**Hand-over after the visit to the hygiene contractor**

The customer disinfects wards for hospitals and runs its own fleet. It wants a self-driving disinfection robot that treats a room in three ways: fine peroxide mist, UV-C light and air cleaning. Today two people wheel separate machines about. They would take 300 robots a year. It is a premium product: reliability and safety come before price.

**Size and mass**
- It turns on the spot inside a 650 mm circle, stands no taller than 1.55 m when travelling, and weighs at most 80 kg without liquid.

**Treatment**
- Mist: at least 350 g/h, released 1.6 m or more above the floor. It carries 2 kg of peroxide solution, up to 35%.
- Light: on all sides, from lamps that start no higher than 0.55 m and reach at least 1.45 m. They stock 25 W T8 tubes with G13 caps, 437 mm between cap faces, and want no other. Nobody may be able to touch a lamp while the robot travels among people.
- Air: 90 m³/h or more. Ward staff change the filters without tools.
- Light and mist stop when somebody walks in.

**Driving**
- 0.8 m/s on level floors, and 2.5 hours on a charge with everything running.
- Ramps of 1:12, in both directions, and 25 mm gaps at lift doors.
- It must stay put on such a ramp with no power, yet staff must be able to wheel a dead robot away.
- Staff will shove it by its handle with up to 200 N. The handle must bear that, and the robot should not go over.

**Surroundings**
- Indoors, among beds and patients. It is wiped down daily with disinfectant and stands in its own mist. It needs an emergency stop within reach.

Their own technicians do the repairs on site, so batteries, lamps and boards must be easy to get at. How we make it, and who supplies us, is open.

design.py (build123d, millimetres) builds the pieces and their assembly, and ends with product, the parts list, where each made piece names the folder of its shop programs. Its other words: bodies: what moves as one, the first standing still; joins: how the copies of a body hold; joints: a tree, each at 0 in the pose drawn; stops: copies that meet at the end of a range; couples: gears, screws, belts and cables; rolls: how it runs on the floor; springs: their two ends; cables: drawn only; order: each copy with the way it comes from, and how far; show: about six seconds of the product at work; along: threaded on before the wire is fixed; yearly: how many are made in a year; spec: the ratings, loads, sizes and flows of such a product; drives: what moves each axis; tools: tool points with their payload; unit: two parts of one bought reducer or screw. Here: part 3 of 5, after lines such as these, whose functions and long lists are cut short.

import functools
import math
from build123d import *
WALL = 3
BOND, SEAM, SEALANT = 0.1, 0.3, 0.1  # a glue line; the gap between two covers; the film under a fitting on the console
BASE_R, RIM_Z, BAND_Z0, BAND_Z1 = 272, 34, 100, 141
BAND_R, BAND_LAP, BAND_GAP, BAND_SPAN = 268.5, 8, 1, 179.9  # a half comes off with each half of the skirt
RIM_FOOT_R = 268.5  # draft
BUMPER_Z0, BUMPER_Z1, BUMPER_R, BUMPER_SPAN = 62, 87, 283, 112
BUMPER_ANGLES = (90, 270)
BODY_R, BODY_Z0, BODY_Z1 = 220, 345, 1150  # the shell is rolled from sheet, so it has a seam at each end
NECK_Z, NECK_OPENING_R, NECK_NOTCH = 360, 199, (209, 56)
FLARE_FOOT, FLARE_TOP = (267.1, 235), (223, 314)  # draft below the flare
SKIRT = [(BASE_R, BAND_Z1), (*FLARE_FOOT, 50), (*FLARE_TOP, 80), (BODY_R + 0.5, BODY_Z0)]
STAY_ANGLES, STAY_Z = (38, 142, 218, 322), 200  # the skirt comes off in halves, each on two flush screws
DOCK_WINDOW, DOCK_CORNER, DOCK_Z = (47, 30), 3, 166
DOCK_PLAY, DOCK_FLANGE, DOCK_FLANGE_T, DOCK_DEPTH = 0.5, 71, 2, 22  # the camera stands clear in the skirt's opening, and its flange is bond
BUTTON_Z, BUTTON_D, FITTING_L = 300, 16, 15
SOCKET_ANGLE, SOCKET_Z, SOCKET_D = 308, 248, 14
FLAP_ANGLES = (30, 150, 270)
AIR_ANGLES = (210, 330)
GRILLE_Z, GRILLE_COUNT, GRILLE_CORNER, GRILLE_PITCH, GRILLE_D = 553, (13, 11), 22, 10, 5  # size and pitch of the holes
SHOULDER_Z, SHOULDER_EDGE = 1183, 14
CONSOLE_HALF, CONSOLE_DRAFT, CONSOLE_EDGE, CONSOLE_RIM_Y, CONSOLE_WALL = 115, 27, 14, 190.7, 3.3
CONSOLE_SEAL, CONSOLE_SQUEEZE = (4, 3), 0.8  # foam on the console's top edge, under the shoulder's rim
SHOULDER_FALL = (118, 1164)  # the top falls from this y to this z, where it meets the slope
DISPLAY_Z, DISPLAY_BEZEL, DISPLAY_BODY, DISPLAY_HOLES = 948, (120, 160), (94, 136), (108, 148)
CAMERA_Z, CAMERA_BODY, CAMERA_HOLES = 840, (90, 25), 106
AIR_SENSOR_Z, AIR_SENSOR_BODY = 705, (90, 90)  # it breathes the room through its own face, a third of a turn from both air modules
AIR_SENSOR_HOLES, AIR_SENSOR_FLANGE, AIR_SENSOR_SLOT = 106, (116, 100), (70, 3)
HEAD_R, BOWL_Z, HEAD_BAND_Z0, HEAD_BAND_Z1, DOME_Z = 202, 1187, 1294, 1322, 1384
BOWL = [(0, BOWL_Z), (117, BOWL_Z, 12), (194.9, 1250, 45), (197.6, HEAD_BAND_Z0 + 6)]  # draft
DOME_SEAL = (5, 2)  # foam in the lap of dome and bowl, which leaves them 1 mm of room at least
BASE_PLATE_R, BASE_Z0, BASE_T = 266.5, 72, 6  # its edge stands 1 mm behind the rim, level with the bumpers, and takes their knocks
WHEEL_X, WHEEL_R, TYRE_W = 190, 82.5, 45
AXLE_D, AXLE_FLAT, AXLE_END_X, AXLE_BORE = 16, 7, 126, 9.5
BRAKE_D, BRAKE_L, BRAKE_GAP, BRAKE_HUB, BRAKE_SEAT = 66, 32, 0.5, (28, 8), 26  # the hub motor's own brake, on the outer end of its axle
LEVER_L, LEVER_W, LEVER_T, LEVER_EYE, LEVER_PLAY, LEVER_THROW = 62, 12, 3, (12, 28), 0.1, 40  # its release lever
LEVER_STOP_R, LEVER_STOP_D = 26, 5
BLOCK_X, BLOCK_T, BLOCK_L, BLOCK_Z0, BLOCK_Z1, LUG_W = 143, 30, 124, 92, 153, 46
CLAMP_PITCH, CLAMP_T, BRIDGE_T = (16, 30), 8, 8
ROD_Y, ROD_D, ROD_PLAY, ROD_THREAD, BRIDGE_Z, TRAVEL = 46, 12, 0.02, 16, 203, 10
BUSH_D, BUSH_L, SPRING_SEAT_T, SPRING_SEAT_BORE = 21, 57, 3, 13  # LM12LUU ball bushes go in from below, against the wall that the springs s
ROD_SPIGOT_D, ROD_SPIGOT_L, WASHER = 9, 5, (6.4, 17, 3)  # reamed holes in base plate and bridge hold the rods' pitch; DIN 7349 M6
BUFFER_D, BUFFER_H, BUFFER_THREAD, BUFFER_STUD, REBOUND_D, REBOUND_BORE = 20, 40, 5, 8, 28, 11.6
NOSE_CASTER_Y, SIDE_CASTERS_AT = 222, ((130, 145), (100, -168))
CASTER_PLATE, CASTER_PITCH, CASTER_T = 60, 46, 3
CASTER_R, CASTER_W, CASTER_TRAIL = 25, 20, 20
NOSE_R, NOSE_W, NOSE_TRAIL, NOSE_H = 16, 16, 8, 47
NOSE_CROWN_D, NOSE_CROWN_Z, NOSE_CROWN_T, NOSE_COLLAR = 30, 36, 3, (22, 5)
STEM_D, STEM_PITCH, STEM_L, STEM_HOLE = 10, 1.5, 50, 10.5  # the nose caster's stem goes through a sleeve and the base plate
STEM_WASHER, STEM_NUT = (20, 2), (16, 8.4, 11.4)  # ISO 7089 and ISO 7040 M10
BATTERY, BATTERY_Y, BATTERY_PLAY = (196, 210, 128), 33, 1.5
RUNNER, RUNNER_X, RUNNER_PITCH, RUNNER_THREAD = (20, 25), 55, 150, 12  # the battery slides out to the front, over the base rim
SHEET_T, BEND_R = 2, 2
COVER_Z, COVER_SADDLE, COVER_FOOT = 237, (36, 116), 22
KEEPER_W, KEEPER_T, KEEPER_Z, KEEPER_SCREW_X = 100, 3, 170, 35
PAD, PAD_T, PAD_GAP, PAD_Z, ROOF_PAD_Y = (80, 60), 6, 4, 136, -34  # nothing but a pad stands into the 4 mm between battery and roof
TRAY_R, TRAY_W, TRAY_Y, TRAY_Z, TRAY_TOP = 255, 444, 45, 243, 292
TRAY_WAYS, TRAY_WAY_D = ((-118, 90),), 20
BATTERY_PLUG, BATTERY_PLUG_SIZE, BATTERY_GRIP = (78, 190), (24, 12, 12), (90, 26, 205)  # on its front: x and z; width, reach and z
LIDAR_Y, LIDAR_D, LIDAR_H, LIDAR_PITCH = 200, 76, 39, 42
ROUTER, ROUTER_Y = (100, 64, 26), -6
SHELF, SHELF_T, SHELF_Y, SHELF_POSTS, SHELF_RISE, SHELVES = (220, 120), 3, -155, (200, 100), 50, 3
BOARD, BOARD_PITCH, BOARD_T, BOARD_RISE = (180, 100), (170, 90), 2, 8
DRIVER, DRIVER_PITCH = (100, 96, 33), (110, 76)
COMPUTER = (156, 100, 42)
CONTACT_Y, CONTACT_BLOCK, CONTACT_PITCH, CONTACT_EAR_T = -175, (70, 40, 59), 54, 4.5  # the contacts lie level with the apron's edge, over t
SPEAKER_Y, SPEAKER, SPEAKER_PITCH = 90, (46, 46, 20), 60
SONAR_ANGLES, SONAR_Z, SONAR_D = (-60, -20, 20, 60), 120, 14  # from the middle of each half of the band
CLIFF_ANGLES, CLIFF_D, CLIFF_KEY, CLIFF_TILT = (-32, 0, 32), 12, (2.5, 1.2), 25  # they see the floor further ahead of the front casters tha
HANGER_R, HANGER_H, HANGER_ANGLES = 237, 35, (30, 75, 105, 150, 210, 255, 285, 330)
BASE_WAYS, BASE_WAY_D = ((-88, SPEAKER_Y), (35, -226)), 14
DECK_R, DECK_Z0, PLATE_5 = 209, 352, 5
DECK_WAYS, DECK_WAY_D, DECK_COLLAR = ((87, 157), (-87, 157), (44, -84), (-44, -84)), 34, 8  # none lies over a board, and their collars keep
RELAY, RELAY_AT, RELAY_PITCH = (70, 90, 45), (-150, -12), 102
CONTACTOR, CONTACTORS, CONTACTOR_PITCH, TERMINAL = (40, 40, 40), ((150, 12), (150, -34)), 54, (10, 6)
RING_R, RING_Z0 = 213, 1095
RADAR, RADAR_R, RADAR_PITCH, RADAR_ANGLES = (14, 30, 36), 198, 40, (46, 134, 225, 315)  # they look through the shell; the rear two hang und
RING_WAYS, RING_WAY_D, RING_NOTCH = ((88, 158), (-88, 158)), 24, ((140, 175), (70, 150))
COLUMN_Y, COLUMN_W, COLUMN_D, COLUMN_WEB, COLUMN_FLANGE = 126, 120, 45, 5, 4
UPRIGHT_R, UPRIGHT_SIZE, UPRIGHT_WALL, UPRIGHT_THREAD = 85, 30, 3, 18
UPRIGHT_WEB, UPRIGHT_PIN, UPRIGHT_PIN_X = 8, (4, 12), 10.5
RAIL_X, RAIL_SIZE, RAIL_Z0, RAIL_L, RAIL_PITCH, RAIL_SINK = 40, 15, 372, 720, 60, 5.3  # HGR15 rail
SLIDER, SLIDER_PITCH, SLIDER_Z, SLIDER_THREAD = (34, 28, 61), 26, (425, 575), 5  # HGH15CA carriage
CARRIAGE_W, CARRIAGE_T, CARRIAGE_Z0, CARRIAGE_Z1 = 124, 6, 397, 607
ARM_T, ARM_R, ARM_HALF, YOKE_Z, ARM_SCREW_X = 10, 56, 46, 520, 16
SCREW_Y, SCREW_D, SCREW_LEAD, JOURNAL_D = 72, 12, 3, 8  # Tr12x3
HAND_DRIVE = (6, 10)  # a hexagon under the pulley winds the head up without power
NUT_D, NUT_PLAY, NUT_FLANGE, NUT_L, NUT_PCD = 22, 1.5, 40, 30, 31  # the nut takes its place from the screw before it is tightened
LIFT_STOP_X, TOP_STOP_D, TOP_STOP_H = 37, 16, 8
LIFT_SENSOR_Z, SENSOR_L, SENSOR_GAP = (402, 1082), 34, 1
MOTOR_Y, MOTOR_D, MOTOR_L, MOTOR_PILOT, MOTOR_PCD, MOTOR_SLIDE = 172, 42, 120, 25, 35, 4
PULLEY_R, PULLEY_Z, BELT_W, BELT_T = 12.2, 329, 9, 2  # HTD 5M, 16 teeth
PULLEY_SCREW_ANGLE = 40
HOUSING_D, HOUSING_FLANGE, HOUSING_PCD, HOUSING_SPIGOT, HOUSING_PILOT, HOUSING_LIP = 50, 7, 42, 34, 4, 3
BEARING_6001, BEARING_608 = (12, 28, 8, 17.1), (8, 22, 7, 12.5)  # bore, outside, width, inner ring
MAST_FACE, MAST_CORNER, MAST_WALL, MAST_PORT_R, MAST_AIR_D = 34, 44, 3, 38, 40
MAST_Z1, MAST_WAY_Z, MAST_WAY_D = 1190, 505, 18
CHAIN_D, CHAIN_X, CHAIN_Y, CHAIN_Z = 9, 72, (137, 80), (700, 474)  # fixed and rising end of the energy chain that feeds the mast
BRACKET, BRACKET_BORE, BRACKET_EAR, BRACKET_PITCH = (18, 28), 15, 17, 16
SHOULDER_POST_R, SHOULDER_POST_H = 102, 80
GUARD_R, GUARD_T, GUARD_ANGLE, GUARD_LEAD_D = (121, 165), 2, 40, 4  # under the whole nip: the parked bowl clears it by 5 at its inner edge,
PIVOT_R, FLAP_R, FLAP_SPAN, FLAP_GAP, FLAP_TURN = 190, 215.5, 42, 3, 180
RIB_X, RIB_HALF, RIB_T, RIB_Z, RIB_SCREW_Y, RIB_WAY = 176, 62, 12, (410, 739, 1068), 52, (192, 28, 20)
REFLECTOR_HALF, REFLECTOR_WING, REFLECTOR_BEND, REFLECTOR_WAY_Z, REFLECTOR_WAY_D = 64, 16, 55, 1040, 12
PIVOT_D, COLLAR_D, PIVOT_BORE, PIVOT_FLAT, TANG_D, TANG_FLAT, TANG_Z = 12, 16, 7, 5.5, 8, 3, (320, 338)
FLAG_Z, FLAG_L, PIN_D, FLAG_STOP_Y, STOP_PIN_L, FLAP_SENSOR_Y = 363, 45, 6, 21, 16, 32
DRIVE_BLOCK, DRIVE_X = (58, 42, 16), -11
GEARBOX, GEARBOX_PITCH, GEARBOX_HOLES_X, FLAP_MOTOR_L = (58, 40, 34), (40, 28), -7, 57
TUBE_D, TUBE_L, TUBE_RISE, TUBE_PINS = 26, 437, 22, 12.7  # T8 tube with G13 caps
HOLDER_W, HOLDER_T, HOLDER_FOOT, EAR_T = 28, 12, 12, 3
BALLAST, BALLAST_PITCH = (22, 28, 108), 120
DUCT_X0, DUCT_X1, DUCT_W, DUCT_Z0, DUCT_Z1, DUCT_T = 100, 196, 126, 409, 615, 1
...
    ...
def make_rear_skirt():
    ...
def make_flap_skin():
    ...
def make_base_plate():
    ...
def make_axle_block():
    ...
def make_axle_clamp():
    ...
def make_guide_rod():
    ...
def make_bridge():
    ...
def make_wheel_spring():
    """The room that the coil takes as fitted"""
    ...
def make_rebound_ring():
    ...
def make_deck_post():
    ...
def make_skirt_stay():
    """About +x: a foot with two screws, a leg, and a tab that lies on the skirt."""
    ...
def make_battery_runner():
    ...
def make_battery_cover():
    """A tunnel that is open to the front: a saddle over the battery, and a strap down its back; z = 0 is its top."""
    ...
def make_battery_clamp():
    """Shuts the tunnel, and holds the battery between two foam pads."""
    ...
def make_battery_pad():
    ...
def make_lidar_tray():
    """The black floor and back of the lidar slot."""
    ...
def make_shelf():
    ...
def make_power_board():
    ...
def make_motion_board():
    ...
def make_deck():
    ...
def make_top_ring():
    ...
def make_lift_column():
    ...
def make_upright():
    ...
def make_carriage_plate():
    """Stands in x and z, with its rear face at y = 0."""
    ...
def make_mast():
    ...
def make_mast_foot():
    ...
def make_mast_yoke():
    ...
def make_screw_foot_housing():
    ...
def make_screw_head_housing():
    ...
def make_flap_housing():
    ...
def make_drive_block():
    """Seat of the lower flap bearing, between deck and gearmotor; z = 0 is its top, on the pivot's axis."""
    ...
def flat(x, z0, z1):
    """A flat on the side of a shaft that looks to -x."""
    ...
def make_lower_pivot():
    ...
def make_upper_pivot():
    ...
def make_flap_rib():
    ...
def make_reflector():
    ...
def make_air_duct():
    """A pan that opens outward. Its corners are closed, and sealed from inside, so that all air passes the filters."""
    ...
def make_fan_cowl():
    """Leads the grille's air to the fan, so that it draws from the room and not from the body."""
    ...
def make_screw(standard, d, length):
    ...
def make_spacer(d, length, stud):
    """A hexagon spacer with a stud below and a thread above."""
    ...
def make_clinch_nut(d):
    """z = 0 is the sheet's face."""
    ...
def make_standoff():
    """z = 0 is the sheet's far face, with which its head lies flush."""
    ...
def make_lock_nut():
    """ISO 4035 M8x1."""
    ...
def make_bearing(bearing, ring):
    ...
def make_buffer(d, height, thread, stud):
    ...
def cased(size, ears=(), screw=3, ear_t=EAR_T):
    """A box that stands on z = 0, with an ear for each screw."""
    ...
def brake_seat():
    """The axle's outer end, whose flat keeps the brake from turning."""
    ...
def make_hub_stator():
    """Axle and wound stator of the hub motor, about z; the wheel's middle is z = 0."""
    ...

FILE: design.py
def make_hub_rotor():
    """The hub on its outer cover turns the brake's disc by a spline"""
    side, r = TYRE_W / 2, AXLE_D / 2 + 0.04
    hub, end = BRAKE_HUB[0] / 2, side + BRAKE_HUB[1]
    with BuildPart() as rotor:
        revolve(half_section([(r, -side), (66, -side, 3), (66, side, 3), (hub, side), (hub, end), (r, end), (r, 14), (57.5, 14), (57.5, -14), (r, -14)]), Axis.Z)
    return rotor.part


def make_hub_brake():
    """Springs clamp its disc unless the coil or the lever draws the armature back. Its back carries the lever's pivot and two stops."""
    back, pivot, head = BRAKE_Z + BRAKE_L, (LEVER_EYE[0] - LEVER_PLAY) / 2, LEVER_Z + LEVER_T + LEVER_PLAY
    room, floor, aside = BRAKE_HUB[0] / 2 + BRAKE_GAP, BRAKE_Z + BRAKE_HUB[1], (LEVER_W + LEVER_STOP_D) / 2
    with BuildPart() as brake:
        revolve(half_section([(0, floor), (room, floor), (room, BRAKE_Z), (BRAKE_D / 2, BRAKE_Z, -1), (BRAKE_D / 2, back, -1),
                              (pivot, back), (pivot, head), (pivot + 4, head), (pivot + 4, head + 2), (0, head + 2)]), Axis.Z)
        add(brake_seat(), mode=Mode.SUBTRACT)
        with Locations(turn((LEVER_STOP_R, -aside, back), LEVER_ANGLE), turn((LEVER_STOP_R, aside, back), LEVER_ANGLE + LEVER_THROW)):
            Cylinder(LEVER_STOP_D / 2, head - back, align=ON_FLOOR)
    return brake.part


def make_brake_lever():
    """Drawn with the brake on. Its cam, inside the brake, has a detent at each end of the throw."""
    with BuildPart() as lever:
        with BuildSketch(Plane.XY.offset(LEVER_Z)):
            Circle(LEVER_EYE[1] / 2)
            with Locations(turn((LEVER_L / 2, 0), LEVER_ANGLE)):
                SlotCenterToCenter(LEVER_L, LEVER_W, rotation=LEVER_ANGLE)
            Circle(LEVER_EYE[0] / 2, mode=Mode.SUBTRACT)
        extrude(amount=LEVER_T)
    return lever.part


def make_tyre():
    side = TYRE_W / 2
    with BuildPart() as tyre:
        revolve(half_section([(66, -side), (WHEEL_R, -side, 9), (WHEEL_R, side, 9), (66, side)]), Axis.Z)
    return tyre.part


def make_caster_plate():
    """The caster's plate and fork stand on the floor, about the swivel's axis; its wheel is drawn about its own."""
    with BuildPart() as plate:
        with BuildSketch(Plane.XY.offset(BASE_Z0)):
            RectangleRounded(CASTER_PLATE, CASTER_PLATE, 6)
        extrude(amount=-CASTER_T)
        revolve(half_section([(0, 54), (9, 54), (9, 56.9), (5, 56.9), (5, 61), (19, 61), (19, BASE_Z0 - CASTER_T), (0, BASE_Z0 - CASTER_T)]), Axis.Z)
        holes(corners_of((CASTER_PITCH, CASTER_PITCH)), CLEAR[6])
    return plate.part


def make_caster_fork():
    side = CASTER_W / 2 + 0.2
    leg = [(-CASTER_TRAIL - 8, CASTER_R - 8, 7), (-CASTER_TRAIL + 7, CASTER_R - 8, 7), (14, 58), (-14, 58)]
    with BuildPart() as fork:
        add(round_bar(40, 57, 60.95, 10.1))
        extrude(outline(leg, Plane.YZ.offset(side)), 2.5)
        extrude(outline(leg, Plane.YZ.offset(-side)), -2.5)
        with Locations((0, -CASTER_TRAIL, CASTER_R)):
            Cylinder(3, 2 * side + 8, rotation=(0, 90, 0))
    return fork.part


def make_caster_wheel(radius=CASTER_R, width=CASTER_W):
    side = width / 2
    with BuildPart() as wheel:
        revolve(half_section([(3.05, -side), (radius, -side, 5), (radius, side, 5), (3.05, side)]), Axis.Z)
    return wheel.part


def make_nose_caster_stem():
    """Rivet, upper race, hexagon collar and threaded stem."""
    under, over, collar, race = NOSE_CROWN_Z - 0.1, NOSE_CROWN_Z + NOSE_CROWN_T + 0.05, NOSE_H - NOSE_COLLAR[1], NOSE_CROWN_D / 2 - 1
    r, top = STEM_D / 2, NOSE_H + STEM_L
    with BuildPart() as stem:
        revolve(half_section([(0, under - 2), (r + 2.5, under - 2), (r + 2.5, under), (r, under), (r, over), (race, over), (race, collar), (r, collar), (r, top, -1), (0, top)]), Axis.Z)
        with BuildSketch(Plane.XY.offset(collar)):
            RegularPolygon(NOSE_COLLAR[0] / 2, 6, major_radius=False)
        extrude(amount=NOSE_COLLAR[1])
    return stem.part


def make_nose_caster_fork():
    side, top = NOSE_W / 2 + 0.2, NOSE_CROWN_Z + 1
    leg = [(-NOSE_TRAIL - 7, NOSE_R - 7, 6), (-NOSE_TRAIL + 6, NOSE_R - 7, 6), (10, top), (-10, top)]
    with BuildPart() as fork:
        add(round_bar(NOSE_CROWN_D, NOSE_CROWN_Z, NOSE_CROWN_Z + NOSE_CROWN_T, STEM_D + 0.1))
        extrude(outline(leg, Plane.YZ.offset(side)), 2.5)
        extrude(outline(leg, Plane.YZ.offset(-side)), -2.5)
        with Locations((0, -NOSE_TRAIL, NOSE_R)):
            Cylinder(3, 2 * side + 8, rotation=(0, 90, 0))
    return fork.part


def make_stem_nut():
    across, high, collar = STEM_NUT
    with BuildPart() as nut:
        with BuildSketch():
            RegularPolygon(across / 2, 6, major_radius=False)
        extrude(amount=high)
        Cylinder(across / 2 - 0.5, collar, align=ON_FLOOR)
        holes([(0, 0)], STEM_D)
    return nut.part


def make_bumper():
    rim = lambda z: between((RIM_FOOT_R, RIM_Z), (BASE_R, BAND_Z0), z) + BOND
    section = [(rim(BUMPER_Z0), BUMPER_Z0), (BUMPER_R, BUMPER_Z0 + 1, 5), (BUMPER_R, BUMPER_Z1 - 1, 5), (rim(BUMPER_Z1), BUMPER_Z1)]
    with BuildPart() as bumper:
        revolve(outline(section, Plane.XZ.rotated((0, 0, -BUMPER_SPAN / 2))), Axis.Z, BUMPER_SPAN)
    return bumper.part


def panel_fitting(d, bezel, proud, gap=0.0, wall=WALL):
    """A round fitting that snaps into a hole from outside; z = 0 is the panel's face."""
    r, catch = d / 2 - 0.1, -wall - 0.25
    with BuildPart() as fitting:
        revolve(half_section([(0, -FITTING_L), (r, -FITTING_L, -LEAD_IN), (r, catch - 3), (d / 2 + 0.4, catch), (r, catch), (r, gap), (bezel / 2, gap), (bezel / 2, gap + proud, -0.4 * proud),
                              (d / 2 - 1, gap + proud), (d / 2 - 1, gap + proud - 0.5), (0, gap + proud - 0.5)]), Axis.Z)
    return fitting.part


def make_cliff_sensor():
    """A key in its hole keeps it looking down."""
    with BuildPart() as sensor:
        add(panel_fitting(CLIFF_D, CLIFF_D + 4, 1.5))
        with Locations((0, CLIFF_D / 2 - 0.2)):
            Box(CLIFF_KEY[0] - 0.2, 2 * CLIFF_KEY[1], WALL, align=HANGING)
        bored([Rot(CLIFF_TILT, 0, 0) * Pos(0, 0, 4)], 6, 5)
    return sensor.part


def make_drawer_switch():
    """z = 0 is the duct's inside; its plunger is drawn as the drawer presses it."""
    with BuildPart() as switch:
        add(panel_fitting(DRAWER_SWITCH_D, DRAWER_SWITCH_D + 3, 1.5, wall=DUCT_T))
        Cylinder(2, MAGNET_T, align=ON_FLOOR)
    return switch.part


def make_dock_camera():
    with BuildPart() as flange:
        revolve(strip([(r - WALL - BOND, z) for r, z in (SKIRT[0], FLARE_FOOT)], DOCK_FLANGE_T), Axis.Z)
        with BuildSketch(Plane.XZ.offset(BASE_R)):
            with Locations((0, DOCK_Z)):
                RectangleRounded(DOCK_FLANGE, DOCK_WINDOW[1], DOCK_CORNER)
        extrude(amount=-DOCK_DEPTH, mode=Mode.INTERSECT)
    with BuildPart() as camera:
        with BuildSketch(Plane.XZ.offset(BASE_R)):
            with Locations((0, DOCK_Z)):
                RectangleRounded(*DOCK_WINDOW, DOCK_CORNER)
        extrude(amount=-DOCK_DEPTH)
        with Locations((0, 0, BAND_Z1)):
            Cone(BASE_R - SEAM, FLARE_FOOT[0] - SEAM, FLARE_FOOT[1] - BAND_Z1, align=ON_FLOOR, mode=Mode.INTERSECT)
        add(flange.part)
    return camera.part


def make_finger_guard():
    """A mat that follows the shoulder's top down towards the console."""
    top = [(-BODY_R, SHOULDER_Z), (SHOULDER_FALL[0], SHOULDER_Z, 40), on_slope(SHOULDER_FALL[1])]
    with BuildPart() as guard:
        extrude(strip(top, GUARD_T, Plane.YZ), BODY_R, both=True)
        add(round_bar(2 * GUARD_R[1], BODY_Z1, BOWL_Z, 2 * GUARD_R[0]), mode=Mode.INTERSECT)
    return guard.part


def make_console_seal():
    """Spans the shell's notch, flush with the shoulder's rim, so that what runs off the shoulder runs on down the console."""
    with BuildPart() as seal:
        Box(2 * (CONSOLE_TOP_HALF + SEAM), *CONSOLE_SEAL, align=(Align.CENTER, Align.MAX, Align.MIN))
    return seal.part


def make_dome_seal():
    foot, top = [(between(*BOWL[-2:], z), z) for z in (BOWL[-1][1] - DOME_SEAL[0], BOWL[-1][1])]
    with BuildPart() as seal:
        revolve(strip([top, foot], DOME_SEAL[1]), Axis.Z)
    return seal.part


def make_cowl_seal():
    """A strip round the outside of the cowl's walls; the shell slides over its film."""
    side, reach = COWL + 2 * COWL_SEAL[0], BODY_R - WALL + COWL_SQUEEZE
    with BuildPart() as seal:
        with BuildSketch(Plane.YZ):
            with Locations((0, GRILLE_Z)):
                RectangleRounded(side, side, COWL_SEAL[0])
                Rectangle(COWL, COWL, mode=Mode.SUBTRACT)
        extrude(amount=BODY_R)
        add(round_bar(2 * reach, GRILLE_Z - side, GRILLE_Z + side, 2 * (reach - COWL_SEAL[1])), mode=Mode.INTERSECT)
    return seal.part


def make_contactor():
    with BuildPart() as contactor:
        add(cased(CONTACTOR, both_sides((CONTACTOR_PITCH / 2, 0)), 4))
        with Locations(*both_sides((TERMINAL[0], 0, CONTACTOR[2]))):
            Cylinder(6, TERMINAL[1], align=ON_FLOOR)  # booted terminals
    return contactor.part


def make_chain_bracket():
    """Takes an end of the energy chain and grips its cables; x = 0 is the face that it is screwed to."""
    size, height = BRACKET
    with BuildPart() as bracket:
        with BuildSketch():
            with Locations((0, 6)):
                Rectangle(EAR_T, BRACKET_EAR + 6 + size / 2 - 2, align=(Align.MIN, Align.MAX))
            with Locations((CHAIN_X - COLUMN_W / 2, -BRACKET_EAR)):
                RectangleRounded(size, size, 2)
                RectangleRounded(BRACKET_BORE, BRACKET_BORE, 1, mode=Mode.SUBTRACT)
        extrude(amount=height / 2, both=True)
        bored([hole * Pos(0, 0, EAR_T) for hole in BRACKET_HOLES], CLEAR[3], EAR_T)
    return bracket.part


def make_lidar():
    with BuildPart() as lidar:
        revolve(half_section([(0, 0), (LIDAR_D / 2, 0), (LIDAR_D / 2, 17, -1), (LIDAR_D / 2 - 3, 17), (LIDAR_D / 2 - 4, LIDAR_H, 3), (0, LIDAR_H)]), Axis.Z)
        bored([facing((x, y - LIDAR_Y, 0), DOWN) for x, y in LIDAR_HOLES], 3, 6)
    return lidar.part


def make_battery():
    """Its plug, grip, isolator and data socket are on its front."""
    front, (plug_x, plug_z), (width, reach, grip_z) = BATTERY[1] / 2, BATTERY_PLUG, BATTERY_GRIP
    grip = [(width / 2, front), (width / 2, front + reach, 10), (-width / 2, front + reach, 10), (-width / 2, front)]
    with BuildPart() as battery:
        Box(*BATTERY, align=ON_FLOOR)
        fillet(battery.edges().filter_by(Axis.Z), 8)
        fillet(battery.edges().group_by(Axis.Z)[-1], 4)
        with Locations((plug_x, front, plug_z - BATTERY_Z)):
            Box(*BATTERY_PLUG_SIZE, align=(Align.CENTER, Align.MIN, Align.CENTER))
        for d, rise in ((12, 0), (24, 24)):
            with Locations(facing((-plug_x, front, plug_z - BATTERY_Z + rise), FRONT)):
                Cylinder(d / 2, BATTERY_PLUG_SIZE[1], align=ON_FLOOR)
        extrude(strip(grip, 4, Plane.XY.offset(grip_z - BATTERY_Z)), 8, both=True)
    return battery.part


def make_computer():
    with BuildPart() as computer:
        add(cased(COMPUTER, corners_of(BOARD_PITCH)))
        with Locations((0, 0, COMPUTER[2])):
            with GridLocations(8, 0, 17, 1):
                Box(4, COMPUTER[1], 8, align=HANGING, mode=Mode.SUBTRACT)
    return computer.part


def make_rail():
    """Stands on z = 0, with its back at y = 0."""
    half = RAIL_SIZE / 2
    side = [(half, 0), (half, -4), (half - 2, -6), (half - 2, -8), (half, -10), (half, -RAIL_SIZE)]
    with BuildPart() as rail:
        extrude(outline([*[(-x, y) for x, y in side], *side[::-1]]), RAIL_L, dir=UP)
        with Locations(*[facing((0, -RAIL_SIZE, z), REAR) for z in RAIL_HOLE_Z]):
            CounterBoreHole(CLEAR[4] / 2, 7.5 / 2, RAIL_SINK, RAIL_SIZE)
    return rail.part


def make_slider():
    half, play = RAIL_SIZE / 2 + 0.04, 0.04
    side = [(SLIDER[0] / 2, -SLIDER[1]), (SLIDER[0] / 2, -4.3), (half - 0.3, -4.3), (half - 2, -6), (half - 2, -8), (half, -10), (half, -RAIL_SIZE - play)]
    with BuildPart() as slider:
        extrude(outline([*side, *[(-x, y) for x, y in side[::-1]]]), SLIDER[2] / 2, both=True)
        bored([facing((x, -SLIDER[1], z), REAR) for x, z in corners_of((SLIDER_PITCH, SLIDER_PITCH))], 4, SLIDER_THREAD)
    return slider.part


def make_lead_screw():
    foot, head, journal = DECK_Z1 + 2 * BEARING_608[2], RING_Z1 - HOUSING_PILOT - 0.5, JOURNAL_D / 2
    top = RING_Z1 + HOUSING_FLANGE - 1
    with BuildPart() as screw:
        revolve(half_section([(0, PULLEY_Z - 2), (journal, PULLEY_Z - 2, -LEAD_IN), (journal, foot), (SCREW_D / 2, foot), (SCREW_D / 2, head), (journal, head), (journal, top, -LEAD_IN), (0, top)]), Axis.Z)
        flat(journal - 0.5, PULLEY_Z - 2, DECK_Z0)
        extrude(outline(circle_of(HAND_DRIVE[0] / math.sqrt(3), range(0, 360, 60)), Plane.XY.offset(PULLEY_Z - 2)), -HAND_DRIVE[1])
    return screw.part


def make_lead_nut():
    """z = 0 is the top of its flange."""
    with BuildPart() as nut:
        bore = SCREW_D / 2 + 0.04
        revolve(half_section([(bore, -5), (NUT_FLANGE / 2, -5), (NUT_FLANGE / 2, 0), (NUT_D / 2, 0), (NUT_D / 2, NUT_L - 5, -LEAD_IN), (bore, NUT_L - 5)]), Axis.Z)
        with Locations(*NUT_HOLES):
            Hole(CLEAR[5] / 2, 5)
    return nut.part


def make_lift_motor():
    """Stands shaft down; z = 0 is its mounting face."""
    with BuildPart() as motor:
        r, bore = MOTOR_D / 2, JOURNAL_D / 2 + 0.04
        revolve(half_section([(bore, -2), (MOTOR_PILOT / 2, -2), (MOTOR_PILOT / 2, 0), (r, 0), (r, 36), (r - 1, 36), (r - 1, MOTOR_L - 16), (r - 3, MOTOR_L - 16),
                              (r - 3, MOTOR_L, 2), (0, MOTOR_L), (0, 20.1), (8.1, 20.1), (8.1, 9.9), (bore, 9.9)]), Axis.Z)
        bored([facing((x, y - MOTOR_Y, 0), DOWN) for x, y in MOTOR_HOLES], 4, 8)
    return motor.part


def make_lift_motor_shaft():
    end = PULLEY_Z - 2 - DECK_Z1
    with BuildPart() as shaft:
        revolve(half_section([(0, end), (JOURNAL_D / 2, end, -LEAD_IN), (JOURNAL_D / 2, 10), (8, 10), (8, 20), (0, 20)]), Axis.Z)
        flat(JOURNAL_D / 2 - 0.5, end, -PLATE_5)
    return shaft.part


def make_pulley():
    """Flanged, with its hub on top; z = 0 is its underside."""
    r, top = JOURNAL_D / 2, BELT_W + 3
    with BuildPart() as pulley:
        revolve(half_section([(r, 0), (15, 0), (15, 1), (PULLEY_R, 1), (PULLEY_R, top - 1), (15, top - 1), (15, top), (9, top), (9, top + 8), (r, top + 8)]), Axis.Z)
        bored([facing((-9, 0, top + 4), (-1, 0, 0))], 4, 7)
    return pulley.part


def make_belt():
    with BuildPart() as belt:
        with BuildSketch():
            SlotCenterToCenter(MOTOR_Y - SCREW_Y, 2 * (PULLEY_R + BELT_T), rotation=90)
            SlotCenterToCenter(MOTOR_Y - SCREW_Y, 2 * PULLEY_R, rotation=90, mode=Mode.SUBTRACT)
        extrude(amount=BELT_W)
    return belt.part


def make_flap_motor():
    """Worm gearbox and motor; z = 0 is the mounting face, on the output's axis."""
    with BuildPart() as motor:
        with BuildSketch():
            with Locations((DRIVE_X, 0)):
                RectangleRounded(*GEARBOX[:2], 4)
        extrude(amount=-GEARBOX[2])
        with Locations((DRIVE_X - GEARBOX[0] / 2, 0, -GEARBOX[2] / 2)):
            Cylinder(15.5, FLAP_MOTOR_L, rotation=(0, -90, 0), align=ON_FLOOR)
        revolve(half_section([(0, -24.1), (7.05, -24.1), (7.05, -20.1), (12.1, -20.1), (12.1, -9.9), (7.05, -9.9), (7.05, 0), (0, 0)]), Axis.Z, mode=Mode.SUBTRACT)
        bored([(x, y, 0) for x, y in GEARBOX_HOLES], 4, 10)
    return motor.part


def make_flap_motor_output():
    """The worm wheel with its hollow shaft, bored 8 with a flat."""
    with BuildPart() as output:
        revolve(half_section([(0, -24), (7, -24), (7, -20), (12, -20), (12, -10), (7, -10), (7, 0), (0, 0)]), Axis.Z)
        with BuildSketch():
            Circle(TANG_D / 2)
            with Locations((-TANG_FLAT - 0.02, 0)):
                Rectangle(TANG_D, TANG_D, align=(Align.MAX, Align.CENTER), mode=Mode.SUBTRACT)
        extrude(amount=-18, mode=Mode.SUBTRACT)
    return output.part


def make_proximity_sensor():
    """z = 0 is its sensing face."""
    with BuildPart() as sensor:
        revolve(half_section([(0, -SENSOR_L), (4, -SENSOR_L, -LEAD_IN), (4, 0, -LEAD_IN), (0, 0)]), Axis.Z)
    return sensor.part


def make_uv_tube():
    with BuildPart() as tube:
        with Locations((TUBE_RISE, 0)):
            Cylinder(TUBE_D / 2, TUBE_L)
            with GridLocations(0, TUBE_PINS, 1, 2):
                Cylinder(2.3 / 2, TUBE_L + 14)
    return tube.part


def make_lamp_holder():
    """A G13 twist-lock holder for the upper end of a tube; x = 0 is its foot, z = 0 the tube's middle."""
    z0, r = TUBE_L / 2 + 0.2, HOLDER_W / 2
    with BuildPart() as holder:
        extrude(outline([(0, -r), (TUBE_RISE + r, -r, r - 1), (TUBE_RISE + r, r, r - 1), (0, r)], Plane.XY.offset(z0)), HOLDER_T - 0.2)
        with Locations((0, 0, HOLDER_SCREW_Z)):
            Box(EAR_T, HOLDER_W - 8, HOLDER_FOOT, align=OUTWARD)
        with BuildSketch(Plane.XY.offset(z0)):
            with Locations((TUBE_RISE, 0)):
                Circle((TUBE_PINS + 2.3) / 2)
                Rectangle(r + 1, 2.8, align=(Align.MIN, Align.CENTER))
        extrude(amount=8, mode=Mode.SUBTRACT)
        bored([facing((EAR_T, 0, HOLDER_SCREW_Z), (1, 0, 0))], CLEAR[3], EAR_T)
    return holder.part


def make_ballast():
    with BuildPart() as ballast:
        Box(*BALLAST, align=OUTWARD)
        Box(EAR_T, 16, BALLAST_PITCH + 10, align=OUTWARD)
        bored([facing((EAR_T, 0, side * BALLAST_PITCH / 2), (1, 0, 0)) for side in (1, -1)], CLEAR[3], EAR_T)
    return ballast.part

def make_fan(size, thick, pitch, screw):
    """Frame, hub and blades of an axial fan that stands on z = 0."""
    with BuildPart() as fan:
        with BuildSketch():
            RectangleRounded(size, size, size / 20)
            Circle(0.475 * size, mode=Mode.SUBTRACT)
            Circle(0.2 * size)
        extrude(amount=thick)
        with Locations((0, 0, thick / 2)):
            with PolarLocations(0.335 * size, 7):
                Box(0.3 * size, 0.75 * thick, 1, rotation=(40, 0, 0))
        holes(corners_of((pitch, pitch)), CLEAR[screw])
    return fan.part


def make_plasma_cell():
    """An insulating frame with threaded inserts and a stack of electrode plates."""
    width, top = DUCT_W - 2 * DUCT_T, DUCT_Z1 - DUCT_T - CORNER_GAP
    with BuildPart() as cell:
        with Locations((CELL_X0, 0, (CELL_Z0 + top) / 2)):
            Box(CELL_X1 - CELL_X0, width, top - CELL_Z0, align=OUTWARD)
        with Locations((CELL_X0, 0, GRILLE_Z)):
            with GridLocations(0, 12, 1, 8):
                Box(CELL_X1 - CELL_X0, 10, 96, align=OUTWARD, mode=Mode.SUBTRACT)
        bored([facing((CELL_X1, y, GRILLE_Z + z), (1, 0, 0)) for y, z in FAN_HOLES], 4, CELL_THREAD)
        bored([facing((CELL_X, side * width / 2, z), (0, side, 0)) for z in CELL_SCREW_Z for side in (1, -1)], 4, CELL_THREAD)
        bored([(*DUCT_WAYS[0][:2], top)], DUCT_WAYS[0][2] + 3, 2)  # its terminal
    return cell.part


def make_filter(thick):
    """Its foam edge is squeezed by the drawer's sides and by the plasma cell above."""
    with BuildPart() as stage:
        Box(thick, DRAWER_W - 2 * DUCT_T + FILTER_SQUEEZE, CELL_Z0 - DRAWER_Z + FILTER_SQUEEZE, align=(Align.MIN, Align.CENTER, Align.MIN))
    return stage.part


def make_display():
    """z = 0 is the back of its cover glass."""
    with BuildPart() as display:
        with BuildSketch():
            RectangleRounded(*DISPLAY_BEZEL, 8)
        extrude(amount=6)
        with BuildSketch():
            RectangleRounded(DISPLAY_BODY[0], DISPLAY_BODY[1] - 2, 4)
        extrude(amount=-12)
        bored([facing((x, y, 0), DOWN) for x, y in corners_of(DISPLAY_HOLES)], 3, 5.5)
    return display.part


def make_depth_camera():
    """z = 0 is the console's face."""
    with BuildPart() as camera:
        with BuildSketch():
            RectangleRounded(CAMERA_BODY[0], CAMERA_BODY[1] - 2, 4)
        extrude(amount=-24)
        with BuildSketch(Plane.XY.offset(-CONSOLE_WALL)):
            SlotCenterToCenter(CAMERA_HOLES, 10)
        extrude(amount=-6)
        bored([(x, y, -CONSOLE_WALL) for x, y in CAMERA_EARS], 3, 6)
        bored([(x, 0, 0) for x in (-30, 0, 30)], 10, 1)
    return camera.part


def make_air_sensor():
    """z = 0 is the console's face. Its flange is bedded in sealant, so that it gets none of the body's filtered air."""
    with BuildPart() as sensor:
        with BuildSketch():
            RectangleRounded(*AIR_SENSOR_BODY, 4)
        extrude(amount=-24)
        with BuildSketch(Plane.XY.offset(-CONSOLE_WALL)):
            RectangleRounded(*AIR_SENSOR_FLANGE, 4)
        extrude(amount=-6)
        with BuildSketch():
            with GridLocations(0, 10, 1, 7):
                SlotOverall(*AIR_SENSOR_SLOT)
        extrude(amount=-3, mode=Mode.SUBTRACT)
        bored([(x, y, -CONSOLE_WALL) for x, y in AIR_SENSOR_EARS], 3, 6)
    return sensor.part


def make_stop_button():
    with BuildPart() as button:
        revolve(half_section([(0, -16), (11, -16), (11, 0), (15, 0), (15, 3), (11, 3), (11, 7), (20, 7), (20, 13, 4), (0, 15)]), Axis.Z)
    return button.part


def make_stop_contacts():
    with BuildPart() as block:
        with Locations((0, 0, -CONSOLE_WALL)):
            Cylinder(15, 8, align=HANGING)
        with Locations((0, 0, -CONSOLE_WALL - 8)):
            Box(28, 26, 26, align=HANGING)
        bored([(0, 0, -CONSOLE_WALL)], 22, 14)
    return block.part


def make_level_sensor():
    """Hangs under z = 0, with its nose in the tray's hole."""
    with BuildPart() as sensor:
        with BuildSketch():
            SlotCenterToCenter(LEVEL_PITCH, 9)
        extrude(amount=-LEVEL_EAR_T)
        revolve(half_section([(0, -12), (LEVEL_D / 2 + 2, -12), (LEVEL_D / 2 + 2, 0), (LEVEL_D / 2, 0), (LEVEL_D / 2, LEVEL_NOSE), (0, LEVEL_NOSE)]), Axis.Z)
        holes(both_sides((LEVEL_PITCH / 2, 0)), CLEAR[3])
    return sensor.part


def cable_grommet(hole, wall, collar=1, lead=0):
    """Lines a hole in a plate, or closes it round a lead; z = 0 is the plate's underside."""
    r, bore = hole / 2, (lead or hole - 2) / 2
    with BuildPart() as grommet:
        revolve(half_section([(bore, -1), (r + 0.6, -1), (r + 0.6, 0), (r, 0), (r, wall), (r + 1.2, wall), (r + 1.2, wall + collar), (bore, wall + collar)]), Axis.Z)
    return grommet.part


def sealing_grommet(tube, hole):
    """Seals a tube in a wall, squeezed by a sixth; z = 0 is the wall's outside."""
    bore, neck, lip = tube / 2 - (hole - tube) / 10, hole / 2, hole / 2 + 1.5
    with BuildPart() as grommet:
        revolve(half_section([(bore, -WALL - 2.5), (neck - 0.5, -WALL - 2.5), (neck + 0.7, -WALL - 0.2), (neck, -WALL - 0.2), (neck, 0), (lip, 0), (lip, 2), (bore, 2)]), Axis.Z)
    return grommet.part


# ================================================================ fasteners and their places
# Every screw, set screw and spacer that goes into metal gets a medium threadlocker.
SCREWS = {
    "Caster screw": ("ISO7380", 6, 10), "Rod screw": ("ISO4762", 6, 16), "Axle screw": ("ISO4762", 5, 20), "Post screw": ("ISO4762", 6, 16),
    "Cover screw": ("ISO4762", 4, 6), "Tray screw": ("ISO7380", 4, 8), "Lidar screw": ("ISO4762", 3, 6), "Router screw": ("ISO7380", 4, 8),
    "Driver screw": ("ISO4762", 4, 8), "Shelf screw": ("ISO7380", 4, 8), "Board screw": ("ISO4762", 3, 6), "Contact screw": ("ISO4762", 4, 10),
    "Sensor screw": ("ISO4762", 3, 6), "Rim screw": ("ISO7380", 4, 12), "Neck screw": ("ISO7380", 4, 8), "Column screw": ("ISO4762", 6, 16),
    "Upright screw": ("ISO4762", 8, 20), "Rail screw": ("ISO4762", 4, 16), "Slider screw": ("ISO10642", 4, 10), "Arm screw": ("ISO4762", 4, 12),
    "Mast screw": ("ISO4762", 5, 20), "Yoke set screw": ("ISO4026", 5, 10), "Nut screw": ("ISO4762", 4, 12), "Housing screw": ("ISO4762", 4, 12),
    "Motor screw": ("ISO4762", 4, 12), "Pulley set screw": ("ISO4026", 4, 5), "Drive screw": ("ISO7380", 4, 30), "Rib screw": ("ISO7380", 4, 10),
    "Pivot set screw": ("ISO4026", 5, 8), "Holder screw": ("ISO7380", 3, 8), "Ballast screw": ("ISO7380", 3, 8), "Duct screw": ("ISO7380", 4, 6),
    "Cell screw": ("ISO7380", 4, 10), "Fan screw": ("ISO4762", 4, 35), "Supply screw": ("TAPPING", 2.9, 9.5), "Anchor screw": ("ISO4762", 5, 45),
    "Handle screw": ("ISO4762", 6, 35), "Console screw": ("ISO7380", 3, 8), "Shoulder screw": ("ISO7380", 4, 8), "Bowl screw": ("ISO7380", 4, 8),
    "Head screw": ("ISO4762", 5, 16), "Mist fan screw": ("ISO4762", 3, 25), "Tank screw": ("ISO7380", 4, 10), "Dome screw": ("ISO7380", 4, 10),
    "Skirt screw": ("ISO10642", 4, 10), "Post foot screw": ("ISO10642", 6, 20), "Stay screw": ("ISO4762", 4, 8), "Runner screw": ("ISO7380", 4, 16),
    "Battery clamp screw": ("ISO4762", 5, 8), "Relay screw": ("ISO7380", 4, 8), "Presence screw": ("ISO4762", 3, 8), "Chain screw": ("ISO7380", 3, 8),
    "Lug screw": ("ISO7380", 4, 20), "Block screw": ("TAPPING", 2.9, 13), "Tank peg": ("ISO7380", 6, 8),
}
SPACERS = {  # thread, length, stud
    "Rim hanger": (4, HANGER_H, 6), "Shelf spacer": (4, SHELF_RISE, 8), "Board spacer": (3, BOARD_RISE, 4), "Shoulder post": (4, SHOULDER_POST_H, 6),
    "Tank post": (4, TANK_POST_H, 5), "Tank strap": (4, STRAP_H, 6), "Mist board spacer": (4, MIST_BOARD_RISE, 5), "Dome post": (4, DOME_POST_H, 6),
}
FILTERS = ("Photocatalyst filter", "Electrostatic mesh", "Carbon filter", "PM2.5 filter")
INWARD = (-1, 0, 0)
WHEELS = [Rot(0, 0, side) * Pos(WHEEL_X, 0, WHEEL_R) * Rot(0, 90, 0) for side in SIDES]
BLOCKS = [Rot(0, 0, side) * Pos(BLOCK_X, 0) for side in SIDES]
FLAPS, AIR_MODULES = ([Rot(0, 0, a) for a in angles] for angles in (FLAP_ANGLES, AIR_ANGLES))
FLAP_AXES = [flap * Pos(PIVOT_R, 0) for flap in FLAPS]
BANDS = [Rot(0, 0, a) for a in BUMPER_ANGLES]
SONARS, CLIFFS = ([band * on_round(BAND_R, a, SONAR_Z) for band in BANDS for a in angles] for angles in (SONAR_ANGLES, CLIFF_ANGLES))
RADARS = [Rot(0, 0, a) * (Pos(RADAR_R, 0, RING_Z1) if a < 180 else Pos(RADAR_R, 0, RING_Z0) * Rot(180, 0, 0)) for a in RADAR_ANGLES]
TO_FRONT = Rot(0, 0, PULLEY_SCREW_ANGLE - 180)  # turns the pulleys' set screws to the front right, where a driver reaches both
PULLEY_SEATS = [Pos(0, y, PULLEY_Z) * TO_FRONT for y in (SCREW_Y, MOTOR_Y)]
FLAP_BEARING_Z = (DECK_Z0 - BEARING_6001[2], RING_Z1 - HOUSING_PILOT)
SCREW_BEARING_Z = (DECK_Z1, DECK_Z1 + BEARING_608[2], RING_Z1 - HOUSING_PILOT)
GEARBOX_Z, CLAMP_PLATE_Z = DECK_Z0 - DRIVE_BLOCK[2], WHEEL_R - AXLE_FLAT - CLAMP_T
GROMMETS = {  # hole, wall, the height of a collar, and the lead that it seals
    "Base grommet": (BASE_WAY_D, BASE_T), "Tray grommet": (TRAY_WAY_D, SHEET_T), "Deck grommet": (DECK_WAY_D, PLATE_5, DECK_COLLAR), "Ring grommet": (RING_WAY_D, PLATE_5),
    "Reflector grommet": (REFLECTOR_WAY_D, SHEET_T), "Duct grommet": (DUCT_WAYS[0][2], DUCT_T, 2, DUCT_LEAD_D), "Mast grommet": (MAST_WAY_D, MAST_WALL), "Head grommet": (HEAD_WAY[2], PLATE_5),
}


def at_level(points, z, way=UP):
    return [facing((x, y, z), way) for x, y in points]


def copies(piece, places):
    return [place * piece for place in places]


def screws(name, places):
    return copies(make_screw(*SCREWS[name]), places)


def spacers(name, places):
    return copies(make_spacer(*SPACERS[name]), places)


def grommets(name, places):
    return copies(cable_grommet(*GROMMETS[name]), places)


def on_each(frames, *places):
    return [frame * place for frame in frames for place in places]


if __name__ == "__main__":
    assembly = Compound(children=[
        # chassis
        Pos(0, 0, BASE_Z0) * make_base_plate(),  # Base plate-1
        *copies(make_caster_plate(), [Pos(*c) for c in CASTERS]),  # Caster plate
        *copies(make_caster_fork(), [Pos(*c) for c in CASTERS]),  # Caster fork
        *copies(make_caster_wheel(), [Pos(x, y - CASTER_TRAIL, CASTER_R) * Rot(0, 90, 0) for x, y in CASTERS]),  # Caster wheel
        *screws("Caster screw", at_level(CASTER_HOLES, BASE_Z0 - CASTER_T, DOWN)),  # Caster screw
        Pos(*NOSE_CASTER) * make_nose_caster_stem(),  # Nose caster stem-1
        Pos(*NOSE_CASTER) * make_nose_caster_fork(),  # Nose caster fork-1
        Pos(0, NOSE_CASTER_Y - NOSE_TRAIL, NOSE_R) * Rot(0, 90, 0) * make_caster_wheel(NOSE_R, NOSE_W),  # Nose caster wheel-1
        Pos(*NOSE_CASTER, NOSE_H) * round_bar(NOSE_COLLAR[0], 0, BASE_Z0 - NOSE_H, STEM_HOLE),  # Stem sleeve-1
        Pos(*NOSE_CASTER, BASE_Z1) * round_bar(STEM_WASHER[0], 0, STEM_WASHER[1], STEM_HOLE),  # Stem washer-1
        Pos(*NOSE_CASTER, BASE_Z1 + STEM_WASHER[1]) * make_stem_nut(),  # Stem nut-1
        *copies(make_hub_stator(), WHEELS),  # Hub motor stator
        *copies(make_hub_rotor(), WHEELS),  # Hub motor rotor
        *copies(make_hub_brake(), WHEELS),  # Hub motor brake
        *copies(make_brake_lever(), WHEELS),  # Brake lever
        *copies(make_tyre(), WHEELS),  # Tyre
        *copies(make_axle_block(), on_each(BLOCKS, Pos(0, 0, WHEEL_R))),  # Axle block
        *copies(make_axle_clamp(), on_each(BLOCKS, Pos(0, 0, CLAMP_PLATE_Z))),  # Axle clamp
        *screws("Axle screw", on_each(BLOCKS, *at_level(corners_of(CLAMP_PITCH), CLAMP_PLATE_Z, DOWN))),  # Axle screw
        *copies(round_bar(BUSH_D - 0.03, 0, BUSH_L, ROD_D + 0.02), at_level(RODS, BUSH_Z1 - BUSH_L)),  # Guide bush
        *copies(make_guide_rod(), at_level(RODS, BASE_Z1)),  # Guide rod
        *copies(make_rebound_ring(), at_level(RODS, BASE_Z1)),  # Rebound ring
        *copies(make_wheel_spring(), at_level(RODS, BLOCK_Z1)),  # Wheel spring
        *copies(make_bridge(), on_each(BLOCKS, Pos(0, 0, BRIDGE_Z))),  # Bridge
        *copies(round_bar(WASHER[1], 0, WASHER[2], WASHER[0]), at_level(RODS, BASE_Z0, DOWN) + at_level(RODS, BRIDGE_Z + BRIDGE_T)),  # Rod washer
        *screws("Rod screw", at_level(RODS, BASE_Z0 - WASHER[2], DOWN) + at_level(RODS, BRIDGE_Z + BRIDGE_T + WASHER[2])),  # Rod screw
        *copies(make_buffer(BUFFER_D, BUFFER_H, BUFFER_THREAD, BUFFER_STUD), on_each(BLOCKS, facing((0, 0, BRIDGE_Z), DOWN)) + at_level(LIFT_STOPS, DECK_Z1)),  # Buffer
        *copies(make_deck_post(), at_level(POSTS, BASE_Z1)),  # Deck post
        *screws("Post foot screw", at_level(POSTS, BASE_Z0, DOWN)),  # Post foot screw
        *screws("Post screw", at_level(POSTS, DECK_Z1)),  # Post screw
        # supply, controls and sensors in the base
        *copies(make_battery_runner(), [Pos(x, BATTERY_Y, BASE_Z1) for x in (RUNNER_X, -RUNNER_X)]),  # Battery runner
        *screws("Runner screw", at_level(RUNNER_HOLES, BASE_Z0, DOWN)),  # Runner screw
        Pos(0, BATTERY_Y, BATTERY_Z) * make_battery(),  # Battery-1
        *copies(make_battery_pad(), [Pos(0, COVER_BACK + SHEET_T, PAD_Z) * Rot(-90, 0, 0), Pos(0, KEEPER_Y, PAD_Z) * Rot(90, 0, 0), Pos(0, ROOF_PAD_Y, COVER_Z - SHEET_T) * Rot(180, 0, 0)]),  # Battery pad
        Location() * make_battery_clamp(),  # Battery clamp-1
        *screws("Battery clamp screw", at_level(KEEPER_HOLES, BASE_Z1 + KEEPER_T)),  # Battery clamp screw
        Pos(0, 0, COVER_Z) * make_battery_cover(),  # Battery cover-1
        *copies(make_standoff(), at_level(TRAY_HOLES + ROUTER_HOLES, COVER_Z - SHEET_T)),  # Cover standoff
        *screws("Cover screw", at_level(COVER_HOLES, BASE_Z1 + SHEET_T)),  # Cover screw
        Pos(0, 0, TRAY_Z) * make_lidar_tray(),  # Lidar tray-1
        *screws("Tray screw", at_level(TRAY_HOLES, TRAY_Z + SHEET_T)),  # Tray screw
        Pos(0, LIDAR_Y, TRAY_Z + SHEET_T) * make_lidar(),  # Lidar-1
        *screws("Lidar screw", at_level(LIDAR_HOLES, TRAY_Z, DOWN)),  # Lidar screw
        Pos(0, ROUTER_Y, TRAY_Z) * cased(ROUTER, [(x, 0) for x, _ in ROUTER_HOLES], 4),  # Router-1
        *screws("Router screw", at_level(ROUTER_HOLES, TRAY_Z + EAR_T)),  # Router screw
        Pos(0, SHELF_Y, BASE_Z1) * cased(DRIVER, corners_of(DRIVER_PITCH), 4),  # Wheel driver-1
        *screws("Driver screw", at_level(DRIVER_HOLES, BASE_Z1 + EAR_T)),  # Driver screw
        *spacers("Shelf spacer", [p for z in SHELF_Z for p in at_level(SHELF_HOLES, z - SHELF_RISE)]),  # Shelf spacer
        *copies(make_shelf(), [Pos(0, SHELF_Y, z) for z in SHELF_Z]),  # Shelf
        *screws("Shelf screw", at_level(SHELF_HOLES, SHELF_Z[-1] + SHELF_T)),  # Shelf screw
        Pos(0, SHELF_Y, SHELF_Z[0] + SHELF_T) * make_computer(),  # Computer-1
        *spacers("Board spacer", [p for z in BOARD_Z for p in at_level(BOARD_HOLES, z - BOARD_RISE)]),  # Board spacer
        Pos(0, SHELF_Y, BOARD_Z[0]) * make_power_board(),  # Power board-1
        Pos(0, SHELF_Y, BOARD_Z[1]) * make_motion_board(),  # Motion board-1
        *screws("Board screw", [p for z in (SHELF_Z[0] + SHELF_T + EAR_T, *[b + BOARD_T for b in BOARD_Z]) for p in at_level(BOARD_HOLES, z)]),  # Board screw
        Pos(0, CONTACT_Y, BASE_Z0) * Rot(0, 180, 0) * cased(CONTACT_BLOCK, [(0, y - CONTACT_Y) for _, y in CONTACT_HOLES], 4, CONTACT_EAR_T),  # Contact block-1
        *copies(cased((24, 34, 3)), at_level(both_sides((18, CONTACT_Y)), BASE_Z0 - CONTACT_BLOCK[2] - 3)),  # Charging contact
        *screws("Contact screw", at_level(CONTACT_HOLES, BASE_Z0 - CONTACT_EAR_T, DOWN)),  # Contact screw
        Pos(0, SPEAKER_Y, BASE_Z0) * Rot(0, 180, 0) * cased(SPEAKER, [(0, y - SPEAKER_Y) for _, y in SPEAKER_HOLES]),  # Speaker-1
        *screws("Sensor screw", at_level(SPEAKER_HOLES, BASE_Z0 - EAR_T, DOWN) + at_level(LEVEL_HOLES, HEAD_Z + TANK_POST_H - LEVEL_EAR_T, DOWN)),  # Sensor screw
        Pos(*RELAY_AT, DECK_Z0) * Rot(0, 180, 0) * cased(RELAY, [(0, RELAY_PITCH / 2), (0, -RELAY_PITCH / 2)], 4),  # Safety relay-1
        *copies(make_contactor(), [Pos(x, y, DECK_Z0) * Rot(0, 180, 0) for x, y in CONTACTORS]),  # Contactor
        *screws("Relay screw", at_level(RELAY_HOLES, DECK_Z0 - EAR_T, DOWN)),  # Relay screw
        # covers of the base
        *spacers("Rim hanger", at_level(HANGERS, BASE_Z0, DOWN)),  # Rim hanger
        Location() * make_base_rim(),  # Base rim-1
        Location() * make_apron(),  # Apron-1
        *screws("Rim screw", at_level(HANGERS, RIM_Z - WALL, DOWN)),  # Rim screw
        *copies(make_sensor_band(), BANDS),  # Sensor band
        *copies(make_cliff_sensor(), CLIFFS),  # Cliff sensor
        *copies(panel_fitting(SONAR_D, SONAR_D + 4, 1.5), SONARS),  # Ultrasonic sensor
        *copies(make_bumper(), [Rot(0, 0, a) for a in BUMPER_ANGLES]),  # Safety edge
        *copies(make_skirt_stay(), [Rot(0, 0, a) for a in STAY_ANGLES]),  # Skirt stay
        *copies(make_clinch_nut(4), on_each(SKIRT_SEATS, facing((0, 0, -WALL - STAY_SAG - SHEET_T), DOWN))),  # Stay nut
        *screws("Stay screw", at_level(STAY_HOLES, BASE_Z1 + SHEET_T)),  # Stay screw
        Location() * make_front_skirt(),  # Front skirt-1
        Location() * make_rear_skirt(),  # Rear skirt-1
        *screws("Skirt screw", SKIRT_SEATS),  # Skirt screw
        Location() * make_neck_ring(),  # Neck ring-1
        *screws("Neck screw", at_level(SKIRT_HOLES, NECK_Z)),  # Neck screw
        Location() * make_dock_camera(),  # Docking camera-1
        BUTTON_SEAT * panel_fitting(BUTTON_D, BUTTON_D + 3, 1.5, 0.8),  # Power button-1
        SOCKET_SEAT * panel_fitting(SOCKET_D, SOCKET_D + 3, 1.5, 0.05),  # Charging socket-1
        # tower
        Pos(0, 0, DECK_Z0) * make_deck(),  # Deck-1
        Location() * make_lift_column(),  # Lift column-1
        *screws("Column screw", at_level(PORTS, DECK_Z0, DOWN) + at_level(PORTS, RING_Z1)),  # Column screw
        *copies(make_upright(), on_each(AIR_MODULES, Pos(UPRIGHT_R, 0))),  # Upright
        *screws("Upright screw", at_level(UPRIGHTS, DECK_Z0, DOWN) + at_level(UPRIGHTS, RING_Z1)),  # Upright screw
        *copies(round_bar(UPRIGHT_PIN[0] + 0.04, 0, UPRIGHT_PIN[1], 0.6 * UPRIGHT_PIN[0]), at_level(UPRIGHT_PINS, DECK_Z0)),  # Upright pin
        Pos(0, 0, RING_Z0) * make_top_ring(),  # Top ring-1
        *copies(cased(RADAR, RADAR_EARS), RADARS),  # Presence sensor
        *screws("Presence screw", on_each(RADARS, *at_level(RADAR_EARS, EAR_T))),  # Presence screw
        # lift
        *copies(make_rail(), [Pos(x, COLUMN_Y, RAIL_Z0) for x in (RAIL_X, -RAIL_X)]),  # Rail
        *screws("Rail screw", [facing((x, COLUMN_Y - RAIL_SIZE + RAIL_SINK, z), REAR) for x, z in RAIL_HOLES]),  # Rail screw
        *copies(make_slider(), [Pos(x, COLUMN_Y, z) for x, z in SLIDERS]),  # Slider
        Pos(0, CARRIAGE_Y) * make_carriage_plate(),  # Carriage plate-1
        *screws("Slider screw", [facing((x, CARRIAGE_Y, z), REAR) for x, z in SLIDER_HOLES]),  # Slider screw

        *copies(make_chain_bracket(), BRACKETS),  # Chain bracket
        *screws("Chain screw", on_each(BRACKETS, *[hole * Pos(0, 0, EAR_T) for hole in BRACKET_HOLES])),  # Chain screw
        Pos(0, 0, CARRIAGE_Z0) * make_mast_foot(),  # Mast foot-1
        Pos(0, 0, YOKE_Z) * make_mast_yoke(),  # Mast yoke-1
        *screws("Arm screw", [facing((x, CARRIAGE_Y + CARRIAGE_T, z), FRONT) for x, z in ARM_HOLES]),  # Arm screw
        Location() * make_mast(),  # Mast-1
        *screws("Mast screw", at_level(MAST_PORTS, CARRIAGE_Z0, DOWN)),  # Mast screw
        *screws("Yoke set screw", on_each(AIR_MODULES, facing((MAST_CORNER + 10, 0, YOKE_Z + ARM_T / 2), (1, 0, 0)))),  # Yoke set screw
        Pos(0, SCREW_Y) * TO_FRONT * make_lead_screw(),  # Lead screw-1
        Pos(0, SCREW_Y, CARRIAGE_Z0) * make_lead_nut(),  # Lead nut-1
        *screws("Nut screw", at_level([(x, y + SCREW_Y) for x, y in NUT_HOLES], CARRIAGE_Z0 - 5, DOWN)),  # Nut screw
        SCREW_HOUSING * Pos(0, 0, DECK_Z1) * make_screw_foot_housing(),  # Screw foot housing-1
        SCREW_HOUSING * Pos(0, 0, RING_Z1) * make_screw_head_housing(),  # Screw head housing-1
        *copies(make_bearing(BEARING_608, "outer"), [Pos(0, SCREW_Y, z) for z in SCREW_BEARING_Z]),  # Screw bearing outer
        *copies(make_bearing(BEARING_608, "inner"), [Pos(0, SCREW_Y, z) for z in SCREW_BEARING_Z]),  # Screw bearing inner
        *screws("Housing screw", at_level(SCREW_HOUSING_HOLES, DECK_Z1 + HOUSING_FLANGE) + at_level(SCREW_HOUSING_HOLES + FLAP_HOUSING_HOLES, RING_Z1 + HOUSING_FLANGE)),  # Housing screw
        Pos(0, MOTOR_Y, DECK_Z1) * make_lift_motor(),  # Lift motor-1
        Pos(0, MOTOR_Y, DECK_Z1) * TO_FRONT * make_lift_motor_shaft(),  # Lift motor shaft-1
        *screws("Motor screw", at_level(MOTOR_HOLES, DECK_Z0, DOWN)),  # Motor screw
        *copies(make_pulley(), PULLEY_SEATS),  # Pulley
        *screws("Pulley set screw", on_each(PULLEY_SEATS, facing((-JOURNAL_D / 2 - 4.5, 0, BELT_W + 7), INWARD))),  # Pulley set screw
        Pos(0, (SCREW_Y + MOTOR_Y) / 2, PULLEY_Z + 1.5) * make_belt(),  # Belt-1
        *copies(make_buffer(TOP_STOP_D, TOP_STOP_H, 4, PLATE_5), at_level(TOP_STOPS, RING_Z0, DOWN)),  # Top stop
        *copies(make_proximity_sensor(), at_level(FLAP_SENSORS, FLAG_Z - PIN_D / 2 - SENSOR_GAP)
                + [facing((0, CARRIAGE_Y + CARRIAGE_T + SENSOR_GAP, z), REAR) for z in LIFT_SENSOR_Z]),  # Limit sensor
        *copies(make_lock_nut(), at_level(FLAP_SENSORS, DECK_Z0, DOWN) + [facing((0, COLUMN_Y, z), REAR) for z in LIFT_SENSOR_Z]),  # Sensor nut
        # flaps
        *copies(make_flap_motor(), on_each(FLAP_AXES, Pos(0, 0, GEARBOX_Z))),  # Flap motor
        *copies(make_flap_motor_output(), on_each(FLAP_AXES, Pos(0, 0, GEARBOX_Z))),  # Flap motor output
        *copies(make_drive_block(), on_each(FLAP_AXES, Pos(0, 0, DECK_Z0))),  # Drive block
        *screws("Drive screw", at_level(DRIVE_HOLES, DECK_Z1)),  # Drive screw
        *copies(make_flap_housing(), on_each(FLAP_AXES, Pos(0, 0, RING_Z1))),  # Flap housing
        *copies(make_bearing(BEARING_6001, "outer"), on_each(FLAP_AXES, *[Pos(0, 0, z) for z in FLAP_BEARING_Z])),  # Flap bearing outer
        *copies(make_bearing(BEARING_6001, "inner"), on_each(FLAP_AXES, *[Pos(0, 0, z) for z in FLAP_BEARING_Z])),  # Flap bearing inner
        *copies(make_lower_pivot(), FLAP_AXES),  # Lower pivot
        *copies(make_upper_pivot(), FLAP_AXES),  # Upper pivot
        *copies(round_bar(PIN_D + 0.04, 0, FLAG_L, 0.6 * PIN_D), on_each(FLAP_AXES, facing((0, 1 - COLLAR_D / 2, FLAG_Z), FRONT))),  # Flag pin
        *copies(round_bar(PIN_D + 0.04, 0, STOP_PIN_L, 0.6 * PIN_D), at_level(FLAG_STOPS, DECK_Z0)),  # Stop pin
        *copies(make_flap_rib(), on_each(FLAPS, *[Pos(0, 0, z) for z in RIB_Z])),  # Flap rib
        *screws("Pivot set screw", on_each(FLAP_AXES, *[facing((-PIVOT_FLAT - 8, 0, z + RIB_T / 2), INWARD) for z in RIB_Z[::2]])),  # Pivot set screw
        *copies(make_reflector(), FLAPS),  # Reflector
        *copies(make_clinch_nut(3), on_each(FLAPS, *[facing((RIB_X, y, z), (1, 0, 0)) for y, z in LAMP_NUTS])),  # Lamp nut
        *screws("Rib screw", on_each(FLAPS, *[facing((REFLECTOR_X, y, z), INWARD) for y, z in RIB_HOLES])),  # Rib screw
        *copies(make_flap_skin(), FLAPS),  # Flap skin
        # lamps: two on each flap, then three on the mast
        *copies(make_uv_tube(), TUBES),  # UV tube
        *copies(make_lamp_holder(), on_each(TUBES, Location(), Rot(180, 0, 0))),  # Lamp holder
        *screws("Holder screw", on_each(TUBES, *[facing((EAR_T, 0, side * HOLDER_SCREW_Z), (1, 0, 0)) for side in (1, -1)])),  # Holder screw
        *copies(make_ballast(), BALLASTS),  # Ballast
        *screws("Ballast screw", on_each(BALLASTS, *[facing((EAR_T, 0, side * BALLAST_PITCH / 2), (1, 0, 0)) for side in (1, -1)])),  # Ballast screw
        # air modules
        *copies(make_air_duct(), AIR_MODULES),  # Air duct
        *screws("Duct screw", on_each(AIR_MODULES, *[facing((DUCT_X0 + DUCT_T, 0, z), (1, 0, 0)) for z in DUCT_SCREW_Z])),  # Duct screw
        *copies(make_plasma_cell(), AIR_MODULES),  # Plasma cell
        *screws("Cell screw", on_each(AIR_MODULES, *[facing((CELL_X, side * DUCT_W / 2, z), (0, side, 0)) for side in (1, -1) for z in CELL_SCREW_Z])),  # Cell screw
        *copies(make_fan(FAN, FAN_T, FAN_PITCH, 4), on_each(AIR_MODULES, Pos(CELL_X1, 0, GRILLE_Z) * Rot(0, 90, 0))),  # Air fan
        *copies(make_fan_cowl(), AIR_MODULES),  # Fan cowl
        *copies(make_cowl_seal(), AIR_MODULES),  # Cowl seal
